We keep getting asked for a lamp for machine shops and repair benches: something that lives folded against the wall or a machine column and pulls out over the work when it's needed. I'd like us to do a scissor-arm wall lamp, about 4,000 a year. The light has to come 800 mm out from the wall. Folded, it should stand no more than 450 mm out and cover no more than 400 by 250 mm of wall, cord aside. The columns are narrow, so the part that fixes to them can be 60 mm wide and 200 mm tall at most, on an upright face, with the 5 mm countersunk screws fitters carry.

People will set it one-handed, without tools. It should pull out and push back with 30 N or less, swing 110 degrees sideways, and change slope by 70 degrees. The head should turn through 250 degrees and tilt through 100, and the cord must not get wound up, pinched or left hanging in loops along the arm. Wherever they leave it, it stays. Keep it under 3 kg with cord and plug, because it often hangs on thin machine guards.

It's 230 V with an E27 bulb up to 40 W, a switch on the head, and 3 m of cord with an earthed European plug. I want the metalwork earthed. It's for dry indoor use, IP20, but expect dust, oil and rough hands. We're a sheet-metal and light-fittings shop: our biggest press is 63 tonnes, the tumbler takes nothing much over 200 mm long, and assembly is by hand at the bench.

## Design

**How many crosses**

The reach fixes the arm. I take links with holes 100 mm apart and open them until they stand 62 degrees from the line across the arm. Three crosses then put the last pivot 750 mm from the foot pivot. The foot sits 30 mm off the wall and the stem and fork add 113 mm, so the head's hinge comes out about 890 mm. Two crosses at this pitch give about 715 mm, which is short. Four give about 1,070 mm, for four more links and three more pivots' worth of play.

Folded, parallel links lie 23.6 mm apart, so a strip 23 mm wide just clears its neighbour. The last pivot comes back to about 180 mm.

A scissor's foot usually needs a slide, which would fill with oily dust. Instead, two base links 137 mm long join the first cross to one fixed pivot. If they were shorter than 99 mm, the arm couldn't close. At 137 mm the folded links also clear the quadrant and its bolt.

Every link is a pair of 1.5 mm steel strips, with outer pairs enclosing inner pairs. Single strips would load each pivot from one side and twist. A rib 1 mm high roughly doubles a strip's sideways stiffness. Inner ribs face inward and outer ribs outward, so crossing strips keep their 2 mm gap.

**Staying where it is left**

At full reach and level, the moment at the foot is (0.6 kg × 0.93 m + 1.1 kg × 0.45 m) × 9.81, about 10 N m. Balance springs would have to suit every reach and slope, so I use friction.

*Reach.* Eleven of the thirteen pivots hold a coil spring, 20.5 mm free and 13 mm fitted, pressing about 150 N through nylon washers. Each gives 150 N × 2 faces × 0.25 × 7.8 mm, about 0.6 N m. Nine of them turn at twice the link's rate and two rather slower, so together they resist with about 12 N m on the link angle. The arm's weight asks at most about 8, part of it because the arm rises as it extends. A soft spring matters here: a millimetre of paint and tolerance changes its force by only 20 N. A stack riveted tight would bind or rattle. The foot pivot and the stem's middle pivot have no spring, and get 0.6 mm of end play.

*Slope.* One base pair is clamped to a 3 mm steel quadrant by an M6 bolt that runs in an 80 degree slot at 37 mm radius. The other pair stays free, so the arm still extends with the slope held. Discs faced with rubber-bonded cork grip both sides of the quadrant. Two disc springs under the bolt's head press with about 600 N, and 600 × 2 × 0.5 × 37 mm is 22 N m. If oil brings the friction down to 0.3, 13 N m is left. The bolt is set at the bench, and a lock nut against its clinch nut keeps the setting, so that nobody can slacken it by hand and let the arm drop. The springs also take up bedding of the cork. They stand on a steel collar, which the free link's edge meets at full reach: that is the outward stop.

*Swivel.* A 12 mm steel rod, welded to the quadrant, turns in a socket on the wall plate and stands on the bore's coned floor. The 10 N m bends it to 59 MPa. An M12 set screw presses a brass tip on it through six disc springs: 300 N × 6 mm × 2 sides × 0.22 is about 0.8 N m. That holds the arm at full reach on a wall up to 4 degrees out of plumb, if oil from the bore doesn't lower the friction. A pin across the rod's tail keeps the rod in, and stops the swing inside the socket.

**The head and its cord**

The stem turns as the arm extends, so the head is aimed last. A 16 mm tube exactly fills the space of an inner pair, so the stem takes that pair's place in the last two pivots. Its tail is pressed flat to leave room for a spring.

The fork turns on a stud brazed into the tube, under 600 N from two disc springs: about 1.4 N m, reset at a lock nut. A tongue on the fork meets a pin after 291 degrees, so the cord can't wind up. The tilt joint has a second bolt with lock nut and cork faces, with a spacer tube between the fork's cheeks so that the bolt squeezes the faces instead of bending the cheeks. Its two disc springs are set softer, to about 300 N. Some 60 N of that closes the bracket's splayed cheeks, and 240 × 2 × 0.5 × 7 mm is 1.7 N m, or 1 N m with oil, against about 0.4 from the head's weight. A lug on the tilt bracket meets the fork before the cord is pinched against it.

A cord clipped along the outside would need slack for 570 mm of stroke. I thread it through four hollow pivots, following the links between them, so its length there never changes. The eyelets are 8 mm inside, and nylon liners leave 7.2 mm for a 6.5 mm cord.

The shade is 1.2 mm aluminium, because each 100 g at the head adds nearly 1 N m at the slope clamp. Its narrow neck holds the switch, lampholder and cord grip. The switch is in the brown core, which is live only if the plug isn't reversed in its socket.

**Making it**

The links number 72,000 a year, enough for progressive dies. Cutting a long link's whole outline and holes takes 568 mm × 1.5 mm × 0.41 kN/mm², about 350 kN, which suits the 63 tonne press. At 223 mm it is too long for the tumbler, so its edges are brushed; the shorter links are tumbled.

The wall plate is die cast aluminium, with 2 degrees of draft, cored from below, then drilled and reamed. The quadrant, fork and brackets are laser cut, the last three folded, as 4,000 a year doesn't earn them dies. The rod, stud and collar are turned. The shade is spun, so it only ever opens toward its mouth. Pivot rings and friction discs are compression moulded phenolic.

Eyelets, standard washers, disc springs, pins, bolts, lock nuts, clinch nuts and all the electrical fittings are bought.

**Order of assembly**

1. Weld the rod to the quadrant, braze the stud into the stem, and paint the red parts loose.
2. Stand the eyelets in a jig. Stack the rear links, springs, quadrant, stem and front links, hold the springs down and roll the eyelets. Flare in the liners.
3. Put the rod in its socket, then the pin, drag tip, springs and screw.
4. Slide in the faced discs; fit the collar, springs and slope bolt, set the friction and lock the nut. Fit the fork.
5. Rivet the tilt bracket to the shade. Thread the cord, wire the fittings outside the shade, and draw them in.
6. Hang the head, fit the tilt bolt with its springs, set the friction and lock the nut. Fit the bulb, and test.

**Check against the brief**

- Reach 800 mm: met, about 890 mm to the head's hinge.
- Folded 450 × 400 × 250 mm: met, about 432 out by 270 by 207, with the head turned back over the arm. Tilting the head 10 degrees further towards the arm takes off about 28 mm. The fourth cross will need that, as its 24 mm is more than the 18 mm to spare, so this must be worked out again.
- Fixing 60 × 200 mm: met, 48 × 163 mm, with three 5 mm countersunk screws.
- Under 3 kg: met, about 2.4 kg, or 2.7 with the four 56 g links and three pivots of a fourth cross.
- Hand force 30 N: met at mid stroke with the arm level, about 24 N to pull: 19 N of friction and 5 N of weight, as the arm rises while it extends. Pushing back takes less. Missed at mid stroke with the arm aimed steeply up: up to (12 + 8) N m / 0.63 m, about 32 N. Missed near full reach, where the links gain little length per degree: friction and weight together ask about 55 N, to be tested. The arm needs a fourth cross and a stop nearer 800 mm; force, holding and 24 mm more folded depth have to be worked out.
- Swing 110 degrees: met, the stops give 121. The rod is only 14 mm off the wall, so a knob tall enough to grip would meet the wall first with the clamped links under 55 degrees from the rod, leaving 91 at the steepest. The slope bolt's low head clears the wall by over 5 mm, and its tail by 3 mm. In a 90 degree slot the free links, folded and aimed steeply down, would meet the socket: 67 degrees would be left with the clamped links at 80 degrees, and none at the slot's end. The 80 degree slot stops the clamped links at 75 degrees, where the free links pass the socket by about 2 mm.
- Slope 70 degrees: met, 70.7.
- One-handed, without tools: met for reach, swing and turning the head, and by calculation for slope and tilt, which give way to a push and hold by preset friction. With knobs, one hand would slacken the joint while the other held the arm or the head. At full reach, raising the arm takes (22 + 10) N m / 0.93 m, about 34 N, and lowering it about 13 N. That push down also presses the arm shut: 13 N × 0.46 m, about 6 N m, and up to 8 N m from the weight are more than the 12 N m that hold the reach, so the same hand has to draw the arm outward a little. Folded, raising it takes (22 + 3) N m / 0.35 m, about 70 N, so the slope is best set with the arm drawn out. Raising the shade's rim takes (1.7 + 0.4) N m / 0.14 m, about 15 N, and lowering it about 9 N, both less than moves the arm when dry. With oil, lowering the rim may lower the arm first, as the arm then takes only (13 − 10) N m / 0.93 m, about 3 N, and the rim (1 − 0.4) N m / 0.14 m, about 4 N. These pushes have to be tested, dry and oiled.
- Head: turn met, 291 degrees, and tilt met, 121, with the arm drawn out. Folded, the tilt drops to 112, and at steep tilts the links also limit the turn.
- Cord not wound, pinched or looped: met along the arm; one loose loop remains at the head, for its movement. The cord turns sharply out of the eyelets and twists there as the arm moves: its bend radius has to be worked out, and its life tested. The cord has no anchorage at the wall plate, so a tug on it reaches the arm. A cord clamp there must take it, close to the foot pivot, so that the second loop it calls for, for slope and swing, stays short. Its place has to be worked out, as the swinging links pass close over the plate there.
- Stays put: met by calculation when dry, with 12 N m against 8 for reach, 22 against 10 for slope and 1.7 against 0.4 for tilt. Missed for reach with oil: at about 0.15 for oiled nylon, 12 × 0.15 / 0.25 leaves about 7 N m, so the washers' material or the springs must change, together with the hand force. The swivel's tip bears on an oiled rod: at 0.1 it gives about 0.4 N m, enough for only 2 degrees out of plumb. To hold at 4 degrees it needs about 600 N, and so stronger disc springs. Friction to be tested with oil and wear.
- Earthed metalwork: missed in part. The head is earthed. The arm and wall plate rely on the cores' insulation, the sheath and the liners. Folded links would catch leads at the pivots, so sprung contacts on bare metal must carry the earth through these, with flexible leads only from head to stem and from arm to wall plate. Continuity with oil and wear, and the leads' life in bending, have to be tested.
- 230 V, E27, switch on the head, 3 m cord, IP20: met, though about 1 m of the cord is taken up along the arm. Temperature with a 40 W bulb: to be tested.

Two more loads need testing. A 20 N shove at full reach against the swing stop puts about 1.8 kN on the pin, and a hard pull on the shade bears on an M6 stud.

**Open points**

Not yet in the model below, and all needed before release:
- for safety: earth contacts and leads, cord clamp;
- for the brief's force: fourth cross and stop;
- for holding with oil: other washers or springs in the reach pivots, stronger disc springs in the swivel.

design.py (build123d, millimetres) builds the pieces and their assembly, and ends with product, the parts list, where each made piece names the folder of its shop programs. Its other words: bodies: what moves as one, the first standing still; joins: how the copies of a body hold; joints: a tree, each at 0 in the pose drawn; stops: copies that meet at the end of a range; loops: pins that close a linkage; springs: their two ends; cables: drawn only; order: each copy with the way it comes from, and how far; show: about six seconds of the product at work; stands: false if it is held, hung or bolted down; mounted: what a wall, door or bench holds; yearly: how many are made in a year; spec: the ratings, loads, sizes and flows of such a product. Part 1 of 2:

FILE: design.py
from math import acos, asin, atan, cos, degrees, hypot, pi, radians, sin, tan

from build123d import *


LEAN = 8  # the arm is swung this far back about its rod
SLOPE = 74  # clamped base links, from the rod
FOLD = 6.9  # long links, from the line across the arm
PAN = 14  # the shade's mouth is turned this far to the back
TILT = 20  # the neck's underside, from square to the stem

# Wall plate
PLATE_X = (-145, 18)
PLATE_W, PLATE_T = 48, 5
BLOCK_X = (-128, -96)  # cross block of the socket
SOCKET_END, SOCKET_W, SOCKET_H = -56, 19, 22
CAST_WALL, CAST_DRAFT, CAST_FILLET = 3.5, 2, 1  # cored from below
FIXINGS = [(-136, 0), (8, -16), (8, 16)]  # for 5 mm countersunk screws
FIXING_D, FIXING_SINK = 5.5, 10
OIL_X, OIL_Z, OIL_D = -72, 7, 3  # oil hole, which breaks into the bore
BORE_TIP, POINT = -125, 59  # the bore is blind, and the rod stands in the drill's cone
SLOT_X, SLOT_L, HORN_Y = -103, 7, 13.5  # slot under the block, whose roof stops the rod's pin
SWING = (65, 56)

# Swivel drag: a set screw presses a brass tip on the rod through disc springs
DRAG_X, DRAG_D, DRAG_L = -115, 12, 10
DRAG_BORE, DRAG_THREAD_Y = 10.2, 10  # the tip's guide, and where the thread ends
TIP_D, TIP_H, TIP_STEM_D, TIP_STEM_H = 10, 3.5, 5, 2.6
DRAG_SPRING, DRAG_FITTED, DRAG_DISCS = (10, 5.2, 0.5, 0.75), 0.58, 6  # a quarter turn back from solid: 300 N, about 0.8 N m

# Swivel rod and quadrant
ROD_Z = 14
ROD_D, ROD_FIT = 12, 11.94  # cold-drawn bar (yield 450 MPa), and its journal in the socket
FOOT_D = (5, 10)  # the coned ring that carries the arm's weight
ROD_X, ROD_CHAMFER = (BORE_TIP + FOOT_D[0] / 2 / tan(radians(POINT)), 51), 1
JOURNAL_END = SOCKET_END + 2
PIN_D, PIN_L, PIN_OUT = 5, 18, 13  # spring pin that ends the swing and keeps the rod in
PIVOT_H = 16.5  # the arm's foot, above the rod's axis
QUADRANT_R, QUADRANT_T, QUADRANT_CORNER = 47, 3, 6
CLAMP_R, SLOT_W, SLOT_ARC = 37, 7, 80  # at 90, the folded free links would meet the socket

# Links
PITCH, BASE_PITCH = 100, 137
LINK_W, LINK_T = 23, 1.5
EYE_HOLE = 10.2
CLINCH_HOLE = 8.75  # seat of an M6 self-clinching nut
CLINCH_H = 4  # that nut's height
RIB_W, RIB_H = 9, 1  # the width is that of its top
RIB_CLEAR = 16  # from a hole's centre to the rib's foot

# Pivot stacks, from the arm's middle plane
EYELET_D, EYELET_BORE, EYELET_RIM, EYELET_RIM_H = 10, 8, 13.5, 1
INNER = 6.5  # inside face of the inner links
THRUST_T = 2  # nylon washer
OUTER = INNER + LINK_T + THRUST_T  # inside face of the outer links
RING_D, RING_BORE, RING_DRAFT = 20, 10.3, 1
FOOT_PLAY = 0.3  # beside each ring of the unsprung foot pivot, for paint and tolerance
FACING_T = 1  # rubber-bonded cork on the faces that the bolts clamp
SPRING_WIRE, SPRING_D, SPRING_COILS, SPRING_FREE = 2, 16, 3, 20.5  # presses with 150 N, and 20 N more or less for 1 mm of stack
LINER_BORE, LINER_RIM, LINER_T = 7.2, 10.5, 0.4  # insulates the cord in its eyelets

# Slope and tilt bolts, each set at the bench and held by a lock nut
BOLT_D, BOLT_AF, BOLT_HEAD = 6, 10, 4
SLOPE_BOLT_L, TILT_BOLT_L = 35, 45
BOLT_HOLE = 6.4
WASHER_D, WASHER_T = 18, 1.6
COLLAR_D, COLLAR_T = 24, 4  # steel collar under the slope bolt's springs, the arm's outward stop
SPIGOT_D, SPIGOT_H, COLLAR_BORE = 8.6, 1.3, 6.2  # it centres the bolt in the front link
DISC_SPRING, DISC_FITTED = (12.5, 6.2, 0.7, 1), 0.8  # two in series press with 600 N, under the slope bolt and on the fork
TILT_FITTED = 0.9  # the tilt bolt's two are set softer, to 300 N

# Stem
STEM_D, STEM_WALL = 16, 1.5
STEM_TAIL, STEM_FLAT = 11, 24  # flattened end, flush with the front: beyond its hole, and in all
STEM_KNEE, STEM_BEND, STEM_R, STEM_RISE = PITCH + 32, 43, 32, 60.5
SEAT_L, SEAT_DEPTH = 21, 2 * FOOT_PLAY  # flat under the rear washer of its unsprung pivot, for paint and tolerance

# Pan stud, brazed into the stem
STUD_D, STUD_DEPTH, STUD_COLLAR, STUD_CHAMFER = 12.8, 12, 7, 0.6
STUD_L, STUD_THREAD = 15.5, 9  # M6, above the collar
STUD_FLAT, FLAT_L = 2, 13  # keys the washers, so that no turning reaches springs or nut; it ends inside the fork's hole
PAN_WASHER_D, PAN_WASHER_T, PAN_WASHER_PLAY = 14, 1.5, 0.1
STOP_D, STOP_L, STOP_DROP, STOP_OUT, STOP_HOLE_L = 4, 20, 3.2, 16, 12.5  # spring pin in the collar, which stops the fork

# Fork and tilt bracket
FORK_T, BRACKET_T = 2, 1.5  # also their bend radii
FORK_W, FORK_GAP, FORK_H, FORK_HOLE = 22, 18, 18.5, 6.2
TONGUE_W, TONGUE_L = 13, 6.5
SLEEVE_D, SLEEVE_WALL = 8, 0.8  # between the fork's cheeks
BRACKET_W, BRACKET_H = 26, 22
BRACKET_GAP = FORK_GAP + 2 * FORK_T + 2 * FACING_T
BRACKET_SPLAY = 1  # its cheeks stand open by this angle until the bolt draws them in
LUG_Z, LUG_L = (4.5, 16.5), 4  # a lug folded in from its front cheek meets the fork before the cord is pinched
BACK_ARC = 24  # the bracket's back is hollowed to the neck
BACKING_L, BACKING_W, BACKING_T = 32, 42, 2  # spreads the bracket's load inside the neck
RIVET_D, RIVET_HOLE, RIVET_X, RIVET_GRIP = 4, 4.1, 7, 4.9

# Shade, from its closed end
SHADE_T = 1.2
END_D, NECK_L, NECK_TAPER = 70, 95, 4
CONE_L, CONE_END_D = 193, 208
SHADE_L, MOUTH_D = 206, 210
SHADE_RADII = (4, 12, 16)  # at the end, the neck's foot and the rim band
BRACKET_AT, GRIP_AT = 69, 41
GRIP_HOLE, GRIP_SAG = 10.3, 0.6  # for an M10 x 1 cord grip, whose shoulder spans the neck's curve
SWITCH_HOLE = 12.2  # for an M12 x 1 bush

# Holder bracket
BRIDGE_T, BRIDGE_W, BRIDGE_H = 2, 26, 46
BRIDGE_X = (-13, 27)
NIPPLE_D, NIPPLE_BORE, NIPPLE_AF, NIPPLE_PLAY = 10, 7, 9, 0.1  # M10 x 1 lamp nipple, keyed in the bracket by two flats
EARTH_Z, EARTH_D, EARTH_L = 30, 4, 6
EARTH_SEAT, EARTH_HOLE = 5.4, 4.5  # for an M4 self-clinching nut, and for its screw
BOND_R = 16  # a second screw bonds the shade and keeps the bracket from turning

# Bought electrical parts
TOGGLE_PIVOT, TOGGLE_THROW = 8.5, 20
TABS = [(-9.5, 0, -20), (0, 0, -20)]  # the switch's terminals
E27, E27_PITCH = 26.7, 3.63  # Edison screw, at the holder's major diameter
HOLDER_CONTACT = 30  # centre contact, above the holder's entry
HOLDER_SCREW_Z = 4  # its lock screw bears on a flat of the nipple
NUT_H = 3  # M10 x 1 panel nut
TAG_T, LOCK_T = 0.75, 0.5
CORD_D, CORE_D = 6.5, 2.2

UP = (Align.CENTER, Align.CENTER, Align.MIN)
DOWN = (Align.CENTER, Align.CENTER, Align.MAX)


def polar(length, angle):
    return Vector(length, 0).rotate(Axis.Z, angle)


def turned(*points):
    """A solid turned about z from (radius, z) points."""
    with BuildPart() as body:
        with BuildSketch(Plane.XZ):
            Polygon(*points, align=None)
        revolve(axis=Axis.Z)
    return body.part


def make_ring(bore, outside, height):
    with BuildPart() as ring:
        with BuildSketch():
            Circle(outside / 2)
            Circle(bore / 2, mode=Mode.SUBTRACT)
        extrude(amount=height)
    return ring.part


def span(ends):
    """Middle and length between two ends."""
    return sum(ends) / 2, ends[1] - ends[0]


# Made pieces


def pocket(xs, ys, depth):
    """A room cored from below."""
    (x, length), (y, width) = span(xs), span(ys)
    with BuildPart() as room:
        with BuildSketch(), Locations((x, y)):
            RectangleRounded(length, width, 2)
        extrude(amount=depth, taper=CAST_DRAFT)
        fillet(room.edges().group_by(Axis.Z)[-1], CAST_FILLET)
    return room.part


def roof(y, swing):
    """A point of the slot's roof, on which the pin lies at the end of that swing."""
    return y, ROD_Z + (PIN_D / 2 - abs(y) * cos(radians(swing))) / sin(radians(swing))


def make_stop_slot():
    """."""
    side, lean = PLATE_W / 2 - CAST_WALL, HORN_Y + 0.5
    with BuildPart() as slot:
        add(pocket((SLOT_X - SLOT_L / 2, SLOT_X + SLOT_L / 2), (-side, side), SOCKET_H - CAST_WALL))
        with BuildSketch(Plane.YZ) as horns:
            near, far = ([roof(way * y, swing) for y in (ROD_D / 4, HORN_Y)] for way, swing in zip((-1, 1), SWING))
            Polygon(*near[::-1], *far, (lean, SOCKET_H), (-lean, SOCKET_H), align=None)
        extrude(amount=BLOCK_X[0], mode=Mode.SUBTRACT)
        fillet(slot.edges(Select.NEW), 0.6 * CAST_FILLET)
    return slot.part


def make_plate_casting():
    """The wall plate before its bores are cored and drilled."""
    (plate_x, plate_l), (block_x, block_l) = span(PLATE_X), span(BLOCK_X)
    socket_x, socket_l = span((BLOCK_X[0], SOCKET_END))
    tail, side, spine = (BLOCK_X[0] + CAST_WALL, SLOT_X - SLOT_L / 2 - CAST_WALL), PLATE_W / 2 - CAST_WALL, SOCKET_W / 2
    with BuildPart() as plate:
        with Locations((plate_x, 0)):
            Box(plate_l, 2 * PLATE_W, PLATE_T, align=UP)
        with BuildSketch() as tee:
            with Locations((block_x, 0)):
                Rectangle(block_l, PLATE_W + 1)
            with Locations((socket_x, 0)):
                Rectangle(socket_l, SOCKET_W)
            fillet(tee.vertices(), 2.5)
        extrude(amount=SOCKET_H, taper=CAST_DRAFT)
        fillet(plate.faces().filter_by(Axis.Z).sort_by(Axis.Z)[1].inner_wires().edges(), CAST_FILLET)
        fillet(plate.faces().sort_by(Axis.Z)[-1].edges(), CAST_FILLET)
        with BuildSketch():  # the block's ends are flush with the plate's sides
            with Locations((plate_x, 0)):
                RectangleRounded(plate_l, PLATE_W, 2)
        extrude(amount=SOCKET_H + 1, taper=CAST_DRAFT, mode=Mode.INTERSECT)
        with Locations(*[(x, y, PLATE_T) for x, y in FIXINGS]):
            CounterSinkHole(FIXING_D / 2, FIXING_SINK / 2, PLATE_T, 90)
        add([make_stop_slot(), pocket(tail, (-side, -spine), SOCKET_H - CAST_WALL),
             pocket((tail[0], SLOT_X), (CAST_WALL - spine, side - 1), ROD_Z - ROD_D / 2 - 2.5),
             pocket((BLOCK_X[1], SOCKET_END - CAST_WALL), (CAST_WALL - spine, spine - CAST_WALL), OIL_Z - CAST_WALL)], mode=Mode.SUBTRACT)
    return plate.part


def on_cone(d):
    """Where the bore's coned floor has this diameter."""
    return BORE_TIP + d / 2 / tan(radians(POINT))


def make_wall_plate():
    with BuildPart() as plate:
        add(make_plate_casting())
        with Locations(Plane.YZ * Pos(0, ROD_Z)):
            add(turned((0, BORE_TIP), (ROD_D / 2, on_cone(ROD_D)), (ROD_D / 2, 0), (0, 0)), mode=Mode.SUBTRACT)
        with Locations(Plane.XZ * Pos(OIL_X, OIL_Z)):
            Hole(OIL_D / 2)
        with Locations(Plane.XZ * Pos(DRAG_X, ROD_Z)):
            Cylinder(DRAG_BORE / 2, PLATE_W, align=DOWN, mode=Mode.SUBTRACT)
        with Locations(Plane.XZ * Pos(DRAG_X, ROD_Z, -DRAG_THREAD_Y)):
            Cylinder(DRAG_D / 2, PLATE_W, align=DOWN, mode=Mode.SUBTRACT)
    return plate.part


# The rod's foot, as radius and height: the coned ring, then a lead-in to the journal
ROD_FOOT = [(d / 2, on_cone(d)) for d in FOOT_D]
ROD_FOOT += [(ROD_FIT / 2, ROD_FOOT[1][1] + 2 * ROD_CHAMFER)]


def make_swivel_rod():
    with BuildPart() as rod:
        add(turned((0, ROD_X[0]), *ROD_FOOT, (ROD_FIT / 2, JOURNAL_END), (ROD_D / 2, JOURNAL_END), (ROD_D / 2, ROD_X[1]), (0, ROD_X[1])))
        chamfer(rod.edges().filter_by(GeomType.CIRCLE).sort_by(Axis.Z)[-1], ROD_CHAMFER)
        with Locations(Plane.YZ * Pos(0, SLOT_X)):
            Hole(PIN_D / 2)
    return rod.part


def make_drag_tip():
    with BuildPart() as tip:
        Cylinder(TIP_D / 2, TIP_H, align=UP)
        Cylinder(TIP_STEM_D / 2, TIP_H + TIP_STEM_H, align=UP)
    return tip.part


def make_quadrant():
    foot = PIVOT_H - ROD_D / 2
    with BuildPart() as quadrant:
        with BuildSketch() as outline:
            Circle(QUADRANT_R)
            with Locations((0, -foot)):
                Rectangle(3 * QUADRANT_R, QUADRANT_R, align=(Align.CENTER, Align.MAX), mode=Mode.SUBTRACT)
            fillet(outline.vertices().group_by(Axis.Y)[0], QUADRANT_CORNER)
            Circle(EYE_HOLE / 2, mode=Mode.SUBTRACT)
        extrude(amount=QUADRANT_T)
        with BuildSketch() as slot:
            with BuildLine():
                inner = CenterArc((0, 0), CLAMP_R - SLOT_W / 2, 0, SLOT_ARC)
                outer = CenterArc((0, 0), CLAMP_R + SLOT_W / 2, 0, SLOT_ARC)
                Line(inner @ 0, outer @ 0)
                Line(inner @ 1, outer @ 1)
            make_face()
            fillet(slot.vertices(), 2)
        extrude(amount=QUADRANT_T, mode=Mode.SUBTRACT)
    return quadrant.part


# Each link: its holes (place, diameter), and its ribs (from foot to foot)
BASE_LINK = [(0, EYE_HOLE), (CLAMP_R, CLINCH_HOLE), (BASE_PITCH, EYE_HOLE)], [(CLAMP_R + RING_D / 2 + 3, BASE_PITCH - RIB_CLEAR)]
SHORT_LINK = [(0, EYE_HOLE), (PITCH, EYE_HOLE)], [(RIB_CLEAR, PITCH - RIB_CLEAR)]
LONG_LINK = [(k * PITCH, EYE_HOLE) for k in range(3)], [(k * PITCH + RIB_CLEAR, (k + 1) * PITCH - RIB_CLEAR) for k in range(2)]


def make_link(holes, ribs):
    with BuildPart() as link:
        with BuildSketch():
            SlotCenterPoint((holes[-1][0] / 2, 0), (0, 0), LINK_W)
            for x, d in holes:
                with Locations((x, 0)):
                    Circle(d / 2, mode=Mode.SUBTRACT)
        extrude(amount=LINK_T)
        for middle, length in map(span, ribs):
            for z, mode in ((LINK_T, Mode.ADD), (0, Mode.SUBTRACT)):
                with BuildSketch(Plane.XY.offset(z)):
                    with Locations((middle, 0)):
                        SlotOverall(length, RIB_W + 2 * RIB_H)
                extrude(amount=RIB_H, taper=45, mode=mode)
    return link.part


def make_base_link():
    return make_link(*BASE_LINK)


def make_long_link():
    return make_link(*LONG_LINK)


def make_short_link():
    return make_link(*SHORT_LINK)


def make_pivot_spring():
    return make_ring(SPRING_D - 2 * SPRING_WIRE, SPRING_D, 2 * INNER)


def make_liner():
    """As flared over the eyelet's rims."""
    end = OUTER + LINK_T + EYELET_RIM_H
    with BuildPart() as liner:
        Cylinder(LINER_RIM / 2, 2 * (end + LINER_T))
        Hole(LINER_BORE / 2)
        fillet(liner.edges().filter_by(GeomType.CIRCLE).sort_by(SortBy.RADIUS)[:2], 0.8 * EYELET_RIM_H + LINER_T)
        add([make_eyelet(), Pos(0, 0, -end) * make_ring(EYELET_D, EYELET_RIM, 2 * end)], mode=Mode.SUBTRACT)
    return liner.part


def make_moulded_ring(bore, height):
    with BuildPart() as ring:
        with BuildSketch():
            Circle(RING_D / 2)
            Circle(bore / 2, mode=Mode.SUBTRACT)
        extrude(amount=height, taper=RING_DRAFT)
    return ring.part


def make_pivot_ring():
    return make_moulded_ring(RING_BORE, INNER - QUADRANT_T / 2 - FOOT_PLAY)


def make_friction_disc():
    return make_moulded_ring(BOLT_HOLE, INNER - QUADRANT_T / 2 - FACING_T)


def make_friction_facing():
    return make_ring(BOLT_HOLE, RING_D, FACING_T)


def make_stop_collar():
    with BuildPart() as collar:
        Cylinder(COLLAR_D / 2, COLLAR_T, align=UP)
        Cylinder(SPIGOT_D / 2, SPIGOT_H, align=DOWN)
        Hole(COLLAR_BORE / 2)
    return collar.part


STEM_FLAT_W = pi / 2 * (STEM_D - STEM_WALL) + STEM_WALL
STEM_TANGENT = STEM_R * tan(radians(STEM_BEND / 2))
STEM_TOP = Plane(Vector(STEM_KNEE, 0) + polar(STEM_RISE, STEM_BEND), x_dir=polar(1, STEM_BEND - 90), z_dir=polar(1, STEM_BEND)).location


def make_stem():
    flat_end = STEM_FLAT - STEM_TAIL
    round_from = flat_end + 1.2 * STEM_D
    flat = Plane.YZ * Pos(0, STEM_D / 2 - STEM_WALL, flat_end)
    with BuildPart() as stem:
        with BuildLine() as path:
            FilletPolyline((round_from, 0), (STEM_KNEE, 0), STEM_TOP.position, radius=STEM_R)
        with BuildSketch(Plane.YZ.offset(round_from)):
            Circle(STEM_D / 2)
            Circle(STEM_D / 2 - STEM_WALL, mode=Mode.SUBTRACT)
        sweep(path=path.line)
        with BuildSketch(flat):
            SlotOverall(STEM_FLAT_W, 2 * STEM_WALL)
        extrude(amount=-STEM_FLAT)
        for wall, mode in ((0, Mode.ADD), (STEM_WALL - 0.01, Mode.SUBTRACT)):
            with BuildSketch(flat):
                SlotOverall(STEM_FLAT_W - 2 * wall, 2 * (STEM_WALL - wall))
            with BuildSketch(Plane.YZ.offset(round_from)):
                SlotOverall(STEM_D - 2 * wall + 0.01, STEM_D - 2 * wall)
            loft(ruled=True, mode=mode)
        with Locations((0, 0), (PITCH, 0)):
            Hole(EYE_HOLE / 2)
        with Locations((PITCH, 0, SEAT_DEPTH - STEM_D / 2)):
            Box(SEAT_L, STEM_D, STEM_WALL, align=DOWN, mode=Mode.SUBTRACT)
    return stem.part


def make_pan_stud():
    with BuildPart() as stud:
        Cylinder(STUD_D / 2, STUD_COLLAR + STUD_DEPTH, align=DOWN)
        Cylinder(STEM_D / 2, STUD_COLLAR, align=DOWN)
        Cylinder(BOLT_D / 2, STUD_L, align=UP)
        ends = stud.edges().filter_by(GeomType.CIRCLE).sort_by(Axis.Z)
        chamfer([ends[0], ends[-1]], STUD_CHAMFER)
        with Locations((STUD_FLAT, 0, STUD_L)):
            Box(BOLT_D, BOLT_D, FLAT_L, align=(Align.MIN, Align.CENTER, Align.MAX), mode=Mode.SUBTRACT)
        with Locations(Plane.XZ * Pos(0, -STOP_DROP, STOP_HOLE_L - STEM_D / 2)):
            Cylinder(STOP_D / 2, STEM_D, align=DOWN, mode=Mode.SUBTRACT)
    return stud.part


def make_pan_washer():
    with BuildPart() as washer:
        with BuildSketch():
            Circle(PAN_WASHER_D / 2)
            with BuildSketch(mode=Mode.SUBTRACT):
                Circle(BOLT_D / 2 + PAN_WASHER_PLAY)
                with Locations((STUD_FLAT + PAN_WASHER_PLAY, 0)):
                    Rectangle(BOLT_D, BOLT_D, align=(Align.MIN, Align.CENTER), mode=Mode.SUBTRACT)
        extrude(amount=PAN_WASHER_T)
    return washer.part


def make_channel(gap, height, length, t):
    """A folded U with its back on z = 0, open along x."""
    with BuildPart() as channel:
        with BuildSketch(Plane.YZ) as section:
            Rectangle(gap + 2 * t, height, align=(Align.CENTER, Align.MIN))
            fillet(section.vertices().group_by(Axis.Y)[0], 2 * t)
            with Locations((0, t)):
                RectangleRounded(gap, 2 * height, t, align=(Align.CENTER, Align.MIN), mode=Mode.SUBTRACT)
        extrude(amount=length / 2, both=True)
    return channel.part


def make_clevis(channel, width, height):
    """A U whose cheeks end round about the tilt bolt."""
    with BuildPart() as clevis:
        add(channel)
        with BuildSketch(Plane.XZ):
            SlotCenterPoint((0, 0), (0, height), width)
            with Locations((0, height)):
                Circle(BOLT_HOLE / 2, mode=Mode.SUBTRACT)
        extrude(amount=width, both=True, mode=Mode.INTERSECT)
    return clevis.part

def make_fork():
    with BuildPart() as fork:
        add(make_clevis(make_channel(FORK_GAP, FORK_H + FORK_W, FORK_W, FORK_T), FORK_W, FORK_H))
        Hole(FORK_HOLE / 2)
        with BuildSketch(Plane.XZ) as tongue:  # meets the stop pin, so that the cord can't be wound up
            with Locations((FORK_W / 2, -FORK_T)):
                Circle(2 * FORK_T)
                Circle(FORK_T, mode=Mode.SUBTRACT)
                Rectangle(2 * FORK_T, 2 * FORK_T, align=Align.MIN, mode=Mode.INTERSECT)
            with Locations((FORK_W / 2 + FORK_T, -TONGUE_L)):
                Rectangle(FORK_T, TONGUE_L - FORK_T, align=Align.MIN)
        extrude(amount=TONGUE_W / 2, both=True)
    return fork.part


def make_tilt_sleeve():
    return make_ring(SLEEVE_D - 2 * SLEEVE_WALL, SLEEVE_D, FORK_GAP)


def neck_r(z):
    return END_D / 2 + z * tan(radians(NECK_TAPER))


def under_neck(z):
    """On the neck's underside: z points out of it, x toward the mouth."""
    return Pos(-neck_r(z), 0, z) * Rot(0, -90 - NECK_TAPER, 0)


BACK_R = neck_r(BRACKET_AT + BRACKET_W / 2) / cos(radians(NECK_TAPER))
BACKING_R = neck_r(BRACKET_AT - BACKING_L / 2) - SHADE_T - 0.5  # a little tighter than the neck, so that it seats under the rivets
BACKING_ARC = degrees(BACKING_W / BACKING_R)


def bracket_line():
    """The bracket's inside, from one cheek over the hollow back to the other."""
    r, slope, y = BACK_R + BRACKET_T, radians(BACK_ARC / 2), BRACKET_GAP / 2
    ridge = r / cos(slope) - BACK_R
    corner, top = ridge - y * tan(slope), BRACKET_H + BRACKET_W
    with BuildLine() as line:
        FilletPolyline((-y, top), (-y, corner), (0, ridge), (y, corner), (y, top), radius=(BRACKET_T, r, BRACKET_T))
    return line.wire()


def make_tilt_bracket():
    with BuildPart() as bracket:
        with BuildSketch(Plane.YZ):
            with BuildLine():
                add(bracket_line())
                offset(amount=BRACKET_T, side=Side.RIGHT)
            make_face()
        add(make_clevis(extrude(amount=BRACKET_W / 2, both=True, mode=Mode.PRIVATE), BRACKET_W, BRACKET_H))
        with GridLocations(2 * RIVET_X, 0, 2, 1):
            Hole(RIVET_HOLE / 2)
        with Locations(Plane.XZ * Pos(0, BRACKET_H)):
            Cylinder(CLINCH_HOLE / 2, BRACKET_GAP, align=DOWN, mode=Mode.SUBTRACT)
        with BuildSketch(Plane.XY.offset(LUG_Z[0])) as lug:
            with Locations((-BRACKET_W / 2, BRACKET_T - BRACKET_GAP / 2)):
                Circle(2 * BRACKET_T)
                Circle(BRACKET_T, mode=Mode.SUBTRACT)
                Rectangle(2 * BRACKET_T, 2 * BRACKET_T, align=Align.MAX, mode=Mode.INTERSECT)
            with Locations((-BRACKET_W / 2 - BRACKET_T, LUG_L - BRACKET_GAP / 2)):
                Rectangle(BRACKET_T, LUG_L - BRACKET_T, align=Align.MAX)
        extrude(amount=span(LUG_Z)[1])
    return bracket.part


def make_backing_plate():
    with BuildPart() as backing:
        with BuildSketch(Plane.XZ):
            Rectangle(BACKING_L, BACKING_T, align=(Align.CENTER, Align.MIN))
        revolve(axis=Axis((0, 0, BACKING_R), (1, 0, 0)), revolution_arc=BACKING_ARC / 2)
        mirror(about=Plane.XZ)
        with GridLocations(2 * RIVET_X, 0, 2, 1):
            Hole(RIVET_HOLE / 2)
    return backing.part


def shade_line():
    """The shade's outside, from its axis to its rim."""
    corners = [(END_D / 2, 0), (neck_r(NECK_L), NECK_L), (CONE_END_D / 2, CONE_L)]
    with BuildLine(Plane.XZ) as line:
        FilletPolyline((0, 0), *corners, (MOUTH_D / 2, SHADE_L), radius=SHADE_RADII)
    return line.wire()


def make_shade():
    with BuildPart() as shade:
        with BuildSketch(Plane.XZ):
            with BuildLine():
                add(Plane.XZ.to_local_coords(shade_line()))
                offset(amount=SHADE_T, side=Side.LEFT)
            make_face()
        revolve(axis=Axis.Z)
        Hole(SWITCH_HOLE / 2)
        with Locations((0, BOND_R)):
            Hole(EARTH_HOLE / 2, SHADE_T * 2)
        with Locations(under_neck(GRIP_AT)):
            Cylinder(GRIP_HOLE / 2, 8, mode=Mode.SUBTRACT)
        with Locations(under_neck(BRACKET_AT)), GridLocations(2 * RIVET_X, 0, 2, 1):
            Cylinder(RIVET_HOLE / 2, 8, mode=Mode.SUBTRACT)
    return shade.part


def nipple_section(play=0):
    with BuildSketch() as section:
        Circle(NIPPLE_D / 2 + play)
        Rectangle(NIPPLE_AF + 2 * play, 2 * NIPPLE_D, mode=Mode.INTERSECT)
    return section.sketch


def make_holder_bracket():
    with BuildPart() as bridge:
        with Locations(Plane((BRIDGE_X[1], 0, BRIDGE_H / 2), x_dir=(0, 1, 0), z_dir=(-1, 0, 0))):
            add(make_channel(BRIDGE_H - 2 * BRIDGE_T, span(BRIDGE_X)[1], BRIDGE_W, BRIDGE_T))
        with BuildSketch():  # the switch's bush slides in from the side
            SlotCenterPoint((BRIDGE_X[0], 0), (0, 0), SWITCH_HOLE)
        extrude(amount=BRIDGE_T, mode=Mode.SUBTRACT)
        with BuildSketch(Plane.XY.offset(BRIDGE_H)):
            add(nipple_section(NIPPLE_PLAY), rotation=90)
        extrude(amount=-BRIDGE_T, mode=Mode.SUBTRACT)
        with Locations(Plane.YZ * Pos(0, EARTH_Z, BRIDGE_X[1]), (BOND_R, 0, BRIDGE_T)):
            Hole(EARTH_SEAT / 2, BRIDGE_T)
    return bridge.part


# Bought parts, to their catalogue sizes


def make_eyelet():
    """Tubular rivet, as set."""
    grip = OUTER + LINK_T
    with BuildPart() as eyelet:
        Cylinder(EYELET_RIM / 2, 2 * (grip + EYELET_RIM_H))
        Hole(EYELET_BORE / 2)
        fillet(eyelet.edges().filter_by(GeomType.CIRCLE), 0.8 * EYELET_RIM_H)
        with Locations((0, 0, -grip)):
            add(make_ring(EYELET_D, 2 * EYELET_RIM, 2 * grip), mode=Mode.SUBTRACT)
    return eyelet.part


def make_disc_spring(outside, bore, t, free):
    """Drawn free, so that it stands into what it presses on."""
    return turned((outside / 2, 0), (outside / 2, t), (bore / 2, free), (bore / 2, free - t))


def make_hexagon(across, height, bore):
    with BuildPart() as nut:
        with BuildSketch():
            RegularPolygon(across / 2, 6, major_radius=False)
            if bore:
                Circle(bore / 2, mode=Mode.SUBTRACT)
        extrude(amount=height)
    return nut.part


def make_clamp_bolt(length):
    with BuildPart() as bolt:
        Cylinder(BOLT_D / 2, length, align=DOWN)
        chamfer(bolt.edges().sort_by(Axis.Z)[0], 0.6)
        add(make_hexagon(BOLT_AF, BOLT_HEAD, 0))
    return bolt.part


def make_clinch_nut(thread, seat, outside, height):
    return turned((thread / 2, -0.9), (seat / 2, -0.9), (seat / 2, 0), (outside / 2, 0), (outside / 2, height), (thread / 2, height))


def make_spring_pin(d, length):
    """As fitted: free, it is 0.3 to 0.6 larger than its hole."""
    with BuildPart() as pin:
        add(make_ring(0.6 * d, d, length))
        Box(0.4, d, length, align=(Align.CENTER, Align.MAX, Align.MIN), mode=Mode.SUBTRACT)
    return pin.part


def make_set_screw(d, length, chamfered):
    with BuildPart() as screw:
        Cylinder(d / 2, length, align=DOWN)
        chamfer(screw.edges().sort_by(Axis.Z)[0], chamfered)
        with BuildSketch():
            RegularPolygon(d / 4, 6, major_radius=False)
        extrude(amount=-0.39 * length, mode=Mode.SUBTRACT)
    return screw.part


def make_lock_nut():
    with BuildPart() as nut:
        add(make_hexagon(BOLT_AF, 5.2, BOLT_D))
        add(turned((BOLT_D / 2, 5.2), (4.7, 5.2), (4, 7), (BOLT_D / 2, 7)))
    return nut.part


def make_rivet():
    with BuildPart() as rivet:
        with Locations((0, 0, -1.35)):
            Sphere(3.75)
        split(bisect_by=Plane.XY)
        mirror(about=Plane.XY.offset(-RIVET_GRIP / 2))
        Cylinder(RIVET_D / 2, RIVET_GRIP, align=DOWN)
    return rivet.part


def make_earth_screw():
    with BuildPart() as screw:
        Cylinder(4, 3.1, align=UP)
        fillet(screw.edges().sort_by(Axis.Z)[-1], 1.6)
        Cylinder(EARTH_D / 2, EARTH_L, align=DOWN)
        with Locations((0, 0, 3.1)), PolarLocations(0, 2, angular_range=180):
            Box(4.4, 1, 4, mode=Mode.SUBTRACT)
    return screw.part


def make_earth_tag():
    with BuildPart() as tag:
        with BuildSketch():
            Circle(4)
            Rectangle(7, 2.8, align=(Align.MIN, Align.CENTER))
            Circle(2.15, mode=Mode.SUBTRACT)
        extrude(amount=TAG_T)
        with Locations(Plane.YZ * Pos(0, 1.65, 6.2)):
            add(make_ring(1.8, 3.3, 4.8))
    return tag.part


def make_switch_bush():
    with BuildPart() as bush:
        Box(29, 17.5, 0.6, align=DOWN)
        Cylinder(6, 12, align=UP)
        chamfer(bush.edges().sort_by(Axis.Z)[-1], 0.6)
        with Locations((0, 0, 12)):
            Hole(4.05, 8)
        with Locations(Plane.XZ * Pos(0, TOGGLE_PIVOT)), Locations((0, 0, -6), (0, 0, 6)):  # ends of the lever's pivot pin
            Cylinder(1.2, 1, mode=Mode.SUBTRACT)
    return bush.part


def make_switch_case():
    with BuildPart() as case:
        with Locations((0, 0, -0.6)):
            Box(28.6, 17.1, 19.4, align=DOWN)
    return case.part


def make_switch_terminals():
    with BuildPart() as terminals:
        with Locations(*TABS):
            Box(0.8, 6.3, 8, align=DOWN)
    return terminals.part


def make_terminal_sleeve():
    """As shrunk over a tab and its core."""
    with BuildPart() as sleeve:
        with BuildSketch():
            RectangleRounded(2, 7.5, 0.6)
            Circle(CORE_D / 2 + 0.6)
            Rectangle(0.8, 6.3, mode=Mode.SUBTRACT)
            Circle(CORE_D / 2, mode=Mode.SUBTRACT)
        extrude(amount=-11)
    return sleeve.part


def make_switch_lever():
    with BuildPart() as lever:
        Cone(1.3, 2.8, 19, align=UP)
        fillet(lever.edges().sort_by(Axis.Z)[-1], 0.6)
        Sphere(4)
    return lever.part


def make_ring_nut():
    with BuildPart() as nut:
        add(make_ring(12, 17, 3))
        add(make_ring(12, 21, 1.8))
        with PolarLocations(10.7, 24):
            Cylinder(0.6, 4, mode=Mode.SUBTRACT)
    return nut.part


def make_nipple():
    with BuildPart() as nipple:
        with BuildSketch():
            add(nipple_section())
            Circle(NIPPLE_BORE / 2, mode=Mode.SUBTRACT)
        extrude(amount=15)
    return nipple.part


def make_holder_body():
    with BuildPart() as body:
        add(turned((5, 0), (8, 0), (8, 7), (16, 10), (22, 16), (22, 28), (20, 28), (20, 60), (17, 60), (17, 52), (13.85, 52),
                   (13.85, HOLDER_CONTACT - 1.5), (0, HOLDER_CONTACT - 1.5), (0, 10), (5, 10)))
        with Locations(Plane.YZ * Pos(0, HOLDER_SCREW_Z)):
            Cylinder(1.5, 9, align=UP, mode=Mode.SUBTRACT)
    return body.part


def make_holder_contacts():
    with BuildPart() as contacts:
        with Locations((0, 0, HOLDER_CONTACT)):
            Cylinder(3.5, 1.5, align=DOWN)
        with Locations((0, 0, 32.5)):
            add(make_ring(E27, 27.6, 19.5))
    return contacts.part


def make_bulb_cap():
    return turned((0, 0), (4, 0), (10.5, 4), (E27 / 2, 6), (E27 / 2, 23), (0, 23))


def make_bulb_housing():
    return turned((0, 23), (14.5, 23), (15.5, 34), (19, 48), (25.4, 62), (0, 62))


def make_bulb_globe():
    with BuildPart() as globe:
        with Locations((0, 0, 78)):
            Sphere(30)
            Sphere(28.8, mode=Mode.SUBTRACT)
        split(bisect_by=Plane.XY.offset(62))
    return globe.part


def make_cord_grip():
    with BuildPart() as grip:
        add(turned((3.5, -5), (5, -5), (5, 0), (6.5, 0), (6.5, 14), (3.5, 14)))
        with Locations(Plane.YZ * Pos(0, 7.7)):
            Cylinder(2, 7, align=UP, mode=Mode.SUBTRACT)
    return grip.part


def make_cord_grip_screw():
    with BuildPart() as screw:
        with Locations(Plane.YZ * Pos(0, 7.7, 3.4)):
            Cylinder(2, 5.6, align=UP)
        with Locations((9, 0, 7.7)):
            Box(2.4, 8, 0.8, mode=Mode.SUBTRACT)
    return screw.part


def make_plug_body():
    with BuildPart() as plug:
        add(turned((0, 0), (18.4, 0), (18.4, 17.5), (19.75, 17.5), (19.75, 21.5), (9, 38), (6.4, 38), (5, 62), (0, 62)))
        with GridLocations(0, 40.4, 1, 2):
            Box(9, 10, 17.5, align=UP, mode=Mode.SUBTRACT)
    return plug.part


def make_plug_contacts():
    with BuildPart() as contacts:
        with GridLocations(19, 0, 2, 1):
            Cylinder(2.4, 19, align=DOWN)
        fillet(contacts.edges().group_by(Axis.Z)[0], 1.7)
        with GridLocations(0, 31.2, 1, 2):
            Box(5, 0.8, 17.5, align=UP)
    return contacts.part


# The linkage, in the arm's own plane: x to the right, y up, z to the front

ACROSS, ADVANCE = PITCH * cos(radians(FOLD)), PITCH * sin(radians(FOLD))
SPLAY = degrees(asin(ACROSS / BASE_PITCH))  # each base link, from the arm's line
AIM = SLOPE + SPLAY
START = BASE_PITCH * cos(radians(SPLAY))
FOOT = Vector(0, 0)
LEFT = [polar(START + 2 * k * ADVANCE, AIM) + polar(ACROSS, AIM + 90) for k in range(4)]
RIGHT = [polar(START + 2 * k * ADVANCE, AIM) + polar(ACROSS, AIM - 90) for k in range(4)]
CROSS = [polar(START + (2 * k + 1) * ADVANCE, AIM) for k in range(4)]
OUTER_WAY, INNER_WAY = AIM + 90 - FOLD, AIM - 90 + FOLD

# Each eyelet: its place, the outer links that it is set in, and what turns on it
EYES = [(LEFT[0], "free links", "inner 1"), (RIGHT[0], "outer 1", "clamped links"), (CROSS[0], "outer 1", "inner 1"),
        (LEFT[1], "outer 1", "inner 2"), (RIGHT[1], "outer 2", "inner 1"), (CROSS[1], "outer 2", "inner 2"),
        (LEFT[2], "outer 2", "inner 3"), (RIGHT[2], "outer 3", "inner 2"), (CROSS[2], "outer 3", "inner 3"),
        (RIGHT[3], "short links", "inner 3"), (FOOT, "free links", "clamped links"), (CROSS[3], "short links", "stem"), (LEFT[3], "outer 3", "stem")]
CORDED = (1, 5, 7, 10)  # the eyelets that the cord runs through

DRAG = Pos(DRAG_X, ROD_FIT / 2, ROD_Z) * Rot(-90, 0, 0)
ROD = Pos(0, 0, ROD_Z) * Rot(-LEAN, 0, 0) * Rot(0, 90, 0)
ARM = Pos(0, 0, ROD_Z) * Rot(90 - LEAN, 0, 0) * Pos(0, PIVOT_H)
CLAMP = ARM * Pos(polar(CLAMP_R, SLOPE))
STEM = ARM * Pos(LEFT[3]) * Rot(0, 0, INNER_WAY)
# Each spring: its place, and the bodies at its two ends. Ten stand between inner links, and one between a washer and the stem's tail
SPRINGS = [*[(ARM * Pos(at) * Pos(0, 0, -INNER), turns, turns) for at, _, turns in EYES[:10]], (STEM * Pos(0, 0, -STEM_D / 2), "outer 3", "stem")]
STUD = STEM * STEM_TOP * Pos(0, 0, STUD_COLLAR)
FORK = STUD * Pos(0, 0, WASHER_T) * Rot(0, 0, -PAN)
PAN_STACK = STUD * Pos(0, 0, WASHER_T + FORK_T + PAN_WASHER_T)
TILT_AXIS = FORK * Pos(0, 0, FORK_H) * Rot(90, 0, 0)
BRACKET = FORK * Pos(0, 0, FORK_H) * Rot(0, 180 - TILT, 0) * Pos(0, 0, -BRACKET_H)
SHADE = BRACKET * under_neck(BRACKET_AT).inverse()
BRIDGE = SHADE * Pos(0, 0, SHADE_T) * Rot(0, 0, 90)
SWITCH = SHADE * Pos(0, 0, SHADE_T + BRIDGE_T) * Rot(180, 0, 0)
LEVER = SWITCH * Pos(0, 0, TOGGLE_PIVOT) * Rot(0, TOGGLE_THROW, 0)
HOLDER = SHADE * Pos(0, 0, SHADE_T + BRIDGE_H)
BULB = HOLDER * Pos(0, 0, HOLDER_CONTACT)
EARTH = BRIDGE * Pos(BRIDGE_X[1], 0, EARTH_Z) * Rot(0, 90, 180)
BOND = BRIDGE * Pos(BOND_R, 0, -SHADE_T) * Rot(180, 0, 0)
GRIP_NUT = SHADE * under_neck(GRIP_AT)
GRIP = GRIP_NUT * Pos(0, 0, -SHADE_T - GRIP_SAG) * Rot(180, 0, 0)
COLLAR = CLAMP * Pos(0, 0, INNER + LINK_T)
TILT_SEAT = TILT_AXIS * Pos(0, 0, BRACKET_GAP / 2 + BRACKET_T)
BOLTS = [COLLAR * Pos(0, 0, COLLAR_T + 2 * DISC_FITTED + WASHER_T), TILT_SEAT * Pos(0, 0, 2 * TILT_FITTED + WASHER_T)]  # under their heads
PLUG = Pos(300, -150, 19.75) * Rot(0, 0, -20) * Rot(0, -90, 0)
FLIP = Rot(180, 0, 0)


def both(place, z):
    """A place z in front of the middle plane, and its twin behind it."""
    return [place * Pos(0, 0, z), place * FLIP * Pos(0, 0, z)]


def stacked(place, spring, fitted, count, first=0):
    """Disc springs facing alternately; the first stands on its rim, or with first=1 on its small end."""
    return [place * Pos(0, 0, (k + 0.5) * fitted) * Rot(180 * (k + first), 0, 0) * Pos(0, 0, -spring[3] / 2) for k in range(count)]


def outer(start, way):
    return both(ARM * Pos(start) * Rot(0, 0, way), OUTER)


def inner(start, way):
    """The inner links' ribs face one another."""
    return both(ARM * Pos(start) * Rot(0, 0, way), -INNER - LINK_T)[::-1]


if __name__ == "__main__":
    base_link, long_link, short_link = make_base_link(), make_long_link(), make_short_link()
    eyelet, liner, pivot_spring, pivot_ring = make_eyelet(), make_liner(), make_pivot_spring(), make_pivot_ring()
    friction_disc, facing, pan_washer = make_friction_disc(), make_friction_facing(), make_pan_washer()
    lock_nut, rivet, terminal_sleeve = make_lock_nut(), make_rivet(), make_terminal_sleeve()
    disc_spring, drag_spring = make_disc_spring(*DISC_SPRING), make_disc_spring(*DRAG_SPRING)
    clinch_nut, earth_nut = make_clinch_nut(BOLT_D, CLINCH_HOLE, 11, CLINCH_H), make_clinch_nut(EARTH_D, EARTH_SEAT, 7.9, 2)
    earth_screw, earth_washer = make_earth_screw(), make_ring(4.3, 9, LOCK_T)
    thrust_washer, washer, panel_nut = make_ring(10.5, 20, THRUST_T), make_ring(BOLT_HOLE, WASHER_D, WASHER_T), make_hexagon(14, NUT_H, 10)
    assembly = Compound(children=[
        Location() * make_wall_plate(),  # Wall plate-1
        DRAG * make_drag_tip(),  # Drag tip-1
        *[place * drag_spring for place in stacked(DRAG * Pos(0, 0, TIP_H), DRAG_SPRING, DRAG_FITTED, DRAG_DISCS, 1)],  # Drag spring
        DRAG * Pos(0, 0, TIP_H + DRAG_DISCS * DRAG_FITTED + DRAG_L) * make_set_screw(DRAG_D, DRAG_L, 0.6),  # Drag screw-1
        ROD * make_swivel_rod(),  # Swivel rod-1
        ROD * Pos(PIN_OUT - PIN_L, 0, SLOT_X) * Rot(0, 90, 0) * make_spring_pin(PIN_D, PIN_L),  # Spring pin-1
        ARM * Pos(0, 0, -QUADRANT_T / 2) * make_quadrant(),  # Quadrant-1
        *[place * base_link for place in inner(FOOT, SLOPE) + outer(FOOT, AIM + SPLAY)],  # Base link
        *[place * long_link for k in range(3) for place in outer(RIGHT[k], OUTER_WAY) + inner(LEFT[k], INNER_WAY)],  # Long link
        *[place * short_link for place in outer(RIGHT[3], OUTER_WAY)],  # Short link
        *[ARM * Pos(at) * eyelet for at, _, _ in EYES],  # Eyelet
        *[ARM * Pos(EYES[n - 1][0]) * liner for n in CORDED],  # Cord liner
        *[place * thrust_washer for at, _, _ in EYES for place in both(ARM * Pos(at), INNER + LINK_T)],  # Thrust washer
        *[place * pivot_spring for place, _, _ in SPRINGS],  # Pivot spring
        *[place * pivot_ring for place in both(ARM, QUADRANT_T / 2 + FOOT_PLAY)],  # Pivot ring
        *[place * friction_disc for place in both(CLAMP, QUADRANT_T / 2 + FACING_T)],  # Friction disc
        *[place * facing for place in both(CLAMP, QUADRANT_T / 2) + both(TILT_AXIS, FORK_GAP / 2 + FORK_T)],  # Friction facing
        *[place * clinch_nut for place in (both(CLAMP, INNER + LINK_T)[1], both(TILT_AXIS, BRACKET_GAP / 2 + BRACKET_T)[1])],  # Clinch nut
        COLLAR * make_stop_collar(),  # Stop collar-1
        *[place * disc_spring for seat, fitted in ((COLLAR * Pos(0, 0, COLLAR_T), DISC_FITTED), (PAN_STACK, DISC_FITTED), (TILT_SEAT, TILT_FITTED)) for place in stacked(seat, DISC_SPRING, fitted, 2)],  # Disc spring
        *[place * Pos(0, 0, -WASHER_T) * washer for place in BOLTS],  # Bolt washer
        BOLTS[0] * make_clamp_bolt(SLOPE_BOLT_L),  # Slope bolt-1
        BOLTS[1] * make_clamp_bolt(TILT_BOLT_L),  # Tilt bolt-1
        *[place * lock_nut for place in (both(CLAMP, INNER + LINK_T + CLINCH_H)[1], both(TILT_AXIS, BRACKET_GAP / 2 + BRACKET_T + CLINCH_H)[1])],  # Lock nut
        STEM * make_stem(),  # Stem-1
        STUD * make_pan_stud(),  # Pan stud-1
        STUD * Pos(0, STOP_OUT, -STOP_DROP) * Rot(90, 0, 0) * make_spring_pin(STOP_D, STOP_L),  # Stop pin-1
        STUD * washer,  # Fork washer-1
        FORK * make_fork(),  # Fork-1
        *[PAN_STACK * Pos(0, 0, z) * pan_washer for z in (-PAN_WASHER_T, 2 * DISC_FITTED)],  # Pan washer
        PAN_STACK * Pos(0, 0, 2 * DISC_FITTED + PAN_WASHER_T) * lock_nut,  # Pan nut-1

        TILT_AXIS * Pos(0, 0, -FORK_GAP / 2) * make_tilt_sleeve(),  # Tilt sleeve-1
        BRACKET * make_tilt_bracket(),  # Tilt bracket-1
        BRACKET * Pos(0, 0, -SHADE_T) * FLIP * make_backing_plate(),  # Backing plate-1
        *[BRACKET * Pos(x, 0, BRACKET_T) * rivet for x in (-RIVET_X, RIVET_X)],  # Rivet
        SHADE * make_shade(),  # Shade-1
        BRIDGE * make_holder_bracket(),  # Holder bracket-1
        SWITCH * make_switch_bush(),  # Switch bush-1
        SWITCH * make_switch_case(),  # Switch case-1

        SWITCH * make_switch_terminals(),  # Switch terminals-1
        *[SWITCH * Pos(tab) * terminal_sleeve for tab in TABS],  # Terminal sleeve
        LEVER * make_switch_lever(),  # Switch lever-1
        SHADE * FLIP * make_ring_nut(),  # Ring nut-1
        HOLDER * Pos(0, 0, -6) * make_nipple(),  # Nipple-1
        HOLDER * Pos(0, 0, -BRIDGE_T) * FLIP * panel_nut,  # Panel nut-1
        HOLDER * make_holder_body(),  # Lampholder body-1
        HOLDER * make_holder_contacts(),  # Lampholder contacts-1
        HOLDER * Pos(NIPPLE_AF / 2 + 4, 0, HOLDER_SCREW_Z) * Rot(0, 90, 0) * make_set_screw(3, 4, 0.36),  # Lampholder screw-1
        BULB * make_bulb_cap(),  # Bulb cap-1
        BULB * make_bulb_housing(),  # Bulb housing-1
        BULB * make_bulb_globe(),  # Bulb globe-1
        EARTH * make_earth_tag(),  # Earth ring terminal-1
        *[place * earth_washer for place in (EARTH * Pos(0, 0, TAG_T), BOND)],  # Earth washer
        *[place * Pos(0, 0, LOCK_T) * earth_screw for place in (EARTH * Pos(0, 0, TAG_T), BOND)],  # Earth screw
        *[place * FLIP * Pos(0, 0, BRIDGE_T) * earth_nut for place in (EARTH, BOND * Pos(0, 0, -SHADE_T))],  # Earth nut
        GRIP * make_cord_grip(),  # Cord grip-1
        GRIP * make_cord_grip_screw(),  # Cord grip screw-1
        GRIP_NUT * panel_nut,  # Panel nut-2
        PLUG * make_plug_body(),  # Plug-1
        PLUG * make_plug_contacts(),  # Plug contacts-1
    ])


def point(place, *xyz):
    return (place * Pos(*xyz)).position if xyz else place.position


def way(place, *xyz):
    return (point(place, *(xyz or (0, 0, 1))) - place.position).normalized()


def named(piece, *numbers):
    return [f"{piece}-{n}" for n in numbers]


def hinge(name, on, moves, place, **more):
    return {"name": name, "type": "hinge", "on": on, "moves": moves, "at": point(place), "axis": way(place), **more}


def made(folder, material, finish, **more):
    return {"folder": folder, "material": material, "finish": finish, **more}


def bought(name, material, finish, grams, *threads, **more):
    """Each thread: male or not, diameter, pitch, and its two ends along z."""
    listed = [{"male": male, "d": d, "pitch": pitch, "from": [0, 0, a], "to": [0, 0, b]} for male, d, pitch, a, b in threads]
    return {"bought": name, "material": material, "finish": finish, "grams": grams, **({"threads": listed} if listed else {}), **more}


def lead(body, place, at, heading):
    return [body, point(place, *at), way(place, *heading)]


def through(body, at, forward):
    """The cord, in at one side of an eyelet and out at the other."""
    return [lead(body, ARM * Pos(at), (0, 0, z * forward), (0, 0, forward)) for z in (-OUTER, OUTER)]


def core(colour, *leads):
    return {"d": CORE_D, "finish": f"{colour} plastic", "through": [lead("head", *each) for each in leads]}


RED, BLACK = "#b5362b paint", "black plastic"
SWITCH_NAME = "mains toggle with flat-ended lever, bush M12 x 1, single pole, on-off, 10 A 250 V"
HOLDER_NAME = "lamp holder E27, M10x1 entry, 250 V, 4 A"
BULB_NAME = "opal LED bulb E27, 60 x 108, 8 W, 806 lm, 230 V"
GRIP_NAME = "threaded cord grip M10 x 1, thread 5 mm, cord 4.5 to 6.8 mm"
PLUG_NAME = "moulded earthed mains plug CEE 7/7, 10 A, on 3 m of cord 3 x 0.75 mm2"

# The front and the rear strip of each pair
PAIRS = {"clamped links": named("Base link", 1, 2), "free links": named("Base link", 3, 4), "short links": named("Short link", 1, 2)}
for k in range(3):
    PAIRS[f"outer {k + 1}"], PAIRS[f"inner {k + 1}"] = named("Long link", 4 * k + 1, 4 * k + 2), named("Long link", 4 * k + 3, 4 * k + 4)
OUTERS, INNERS = ["free links", "outer 1", "outer 2", "outer 3", "short links"], ["clamped links", "inner 1", "inner 2", "inner 3"]

BODIES = {"plate": ["Wall plate-1"], "swivel": ["Swivel rod-1", "Quadrant-1", "Spring pin-1"], **{body: list(pair) for body, pair in PAIRS.items()},
          "stem": ["Stem-1", "Pan stud-1", "Stop pin-1", "Fork washer-1", *named("Disc spring", 3, 4), *named("Pan washer", 1, 2), "Pan nut-1"],
          "fork": ["Fork-1", "Tilt sleeve-1", *named("Friction facing", 3, 4)],
          "toggle": ["Switch lever-1"],
          "head": ["Shade-1", "Tilt bracket-1", "Clinch nut-2", "Bolt washer-2", "Tilt bolt-1", "Lock nut-2", *named("Disc spring", 5, 6), *named("Rivet", 1, 2), "Holder bracket-1",
                   "Switch bush-1", "Switch case-1", "Switch terminals-1", "Ring nut-1", "Nipple-1", *named("Panel nut", 1, 2), "Lampholder body-1",
                   "Lampholder contacts-1", "Lampholder screw-1", "Bulb cap-1", "Bulb housing-1", "Bulb globe-1", "Earth ring terminal-1", "Backing plate-1",
                   *[copy for piece in ("Earth washer", "Earth screw", "Earth nut", "Terminal sleeve") for copy in named(piece, 1, 2)], "Cord grip-1", "Cord grip screw-1"]}
BODIES["clamped links"] += ["Clinch nut-1", "Stop collar-1", "Bolt washer-1", "Slope bolt-1", "Lock nut-1",
                            *[copy for piece in ("Friction disc", "Friction facing", "Disc spring", "Pivot ring") for copy in named(piece, 1, 2)]]
for n, (_, holds, _) in enumerate(EYES, 1):
    BODIES[holds] += [f"Eyelet-{n}", *named("Thrust washer", 2 * n - 1, 2 * n)]
for n, (_, _, body) in enumerate(SPRINGS, 1):
    BODIES[body] += [f"Pivot spring-{n}"]
for k, n in enumerate(CORDED, 1):
    BODIES[EYES[n - 1][1]] += [f"Cord liner-{k}"]


def pivot(name, n, on, moves, **more):
    """The hinge at eyelet n, whose spring presses what turns on it against the nylon washers. All these together keep the reach."""
    at, _, turns = EYES[n - 1]
    return hinge(name, on, moves, ARM * Pos(at), holds_by=[f"Thrust washer-{2 * n - 1}", BODIES[turns][0]], **more)


# Folded, the stem's flat lies against the last inner link, and the other links all but meet; pulled out, the free link meets the stop collar
SHUT = degrees(asin((LINK_W + STEM_FLAT_W) / 2 / PITCH)) - 2 * FOLD
OPEN = 2 * degrees(acos(BASE_PITCH / PITCH * sin(asin((LINK_W + COLLAR_D) / 2 / CLAMP_R) / 2))) - 2 * FOLD
SLOT_END = degrees(asin(BOLT_D / 2 / CLAMP_R))
SLOPE_RANGE = [SLOT_END - SLOPE, SLOT_ARC - SLOT_END - SLOPE]
TONGUE_R = hypot(FORK_W / 2 + FORK_T, TONGUE_W / 2)
TONGUE_END = degrees(asin(TONGUE_W / 2 / TONGUE_R) + asin(STOP_D / 2 / TONGUE_R))
PAN_RANGE = [PAN - 270 + TONGUE_END, PAN + 90 - TONGUE_END]
SWIVEL_RANGE = [-SWING[0] + LEAN, SWING[1] + LEAN]
LUG_X, LUG_RISE = BRACKET_W / 2 + BRACKET_T, BRACKET_H - LUG_Z[1]  # the lug's corner, from the tilt bolt
LUG_END = degrees(atan(LUG_RISE / LUG_X) + acos(FORK_W / 2 / hypot(LUG_X, LUG_RISE)))
TILT_RANGE = [-TILT - LUG_END, 35.3]  # with the arm folded, the shade meets the last links 9 degrees before the lug meets the fork
GRIP_OUT = (GRIP, (0, 0, 14), (0, 0, 1))
FRONT, BACK = way(ARM), -way(ARM)


def laid(copies, side):
    return {"put": copies, "from": side, "travel": 30}


def in_turn(copies, side):
    return [laid([copy], side) for copy in copies]


def layers(side):
    """One half of the arm, from the middle outward; side 0 is the front."""
    return [laid([f"Pivot ring-{1 + side}"], FRONT),
            laid([("Base link-1", "@nut link")[side], *[PAIRS[body][side] for body in INNERS[1:]]], FRONT),
            laid(named("Thrust washer", *range(1 + side, 2 * len(EYES) + 1, 2)), FRONT),
            laid([PAIRS[body][side] for body in OUTERS], FRONT)]


product = {
    "name": "Scissor arm wall lamp",
    "yearly": 4000,
    "stands": False,
    "mounted": ["Wall plate-1"],  # screwed to a wall with the rod upright; the three screws are not supplied
    "pieces": {
        "Wall plate": made("wall_plate", "aluminium A380", RED),
        "Swivel rod": made("swivel_rod", "structural steel S355", RED),
        "Quadrant": made("quadrant", "structural steel S355", RED),
        "Base link": made("base_link", "structural steel S355", RED),
        "Long link": made("long_link", "structural steel S355", RED),
        "Short link": made("short_link", "structural steel S355", RED),
        "Drag tip": made("drag_tip", "brass C360", "brass"),
        "Pivot spring": made("pivot_spring", "spring steel", "blackened steel"),
        "Cord liner": made("cord_liner", "PA6", BLACK, set=True),
        "Pivot ring": made("pivot_ring", "bakelite", BLACK),
        "Friction disc": made("friction_disc", "bakelite", BLACK),
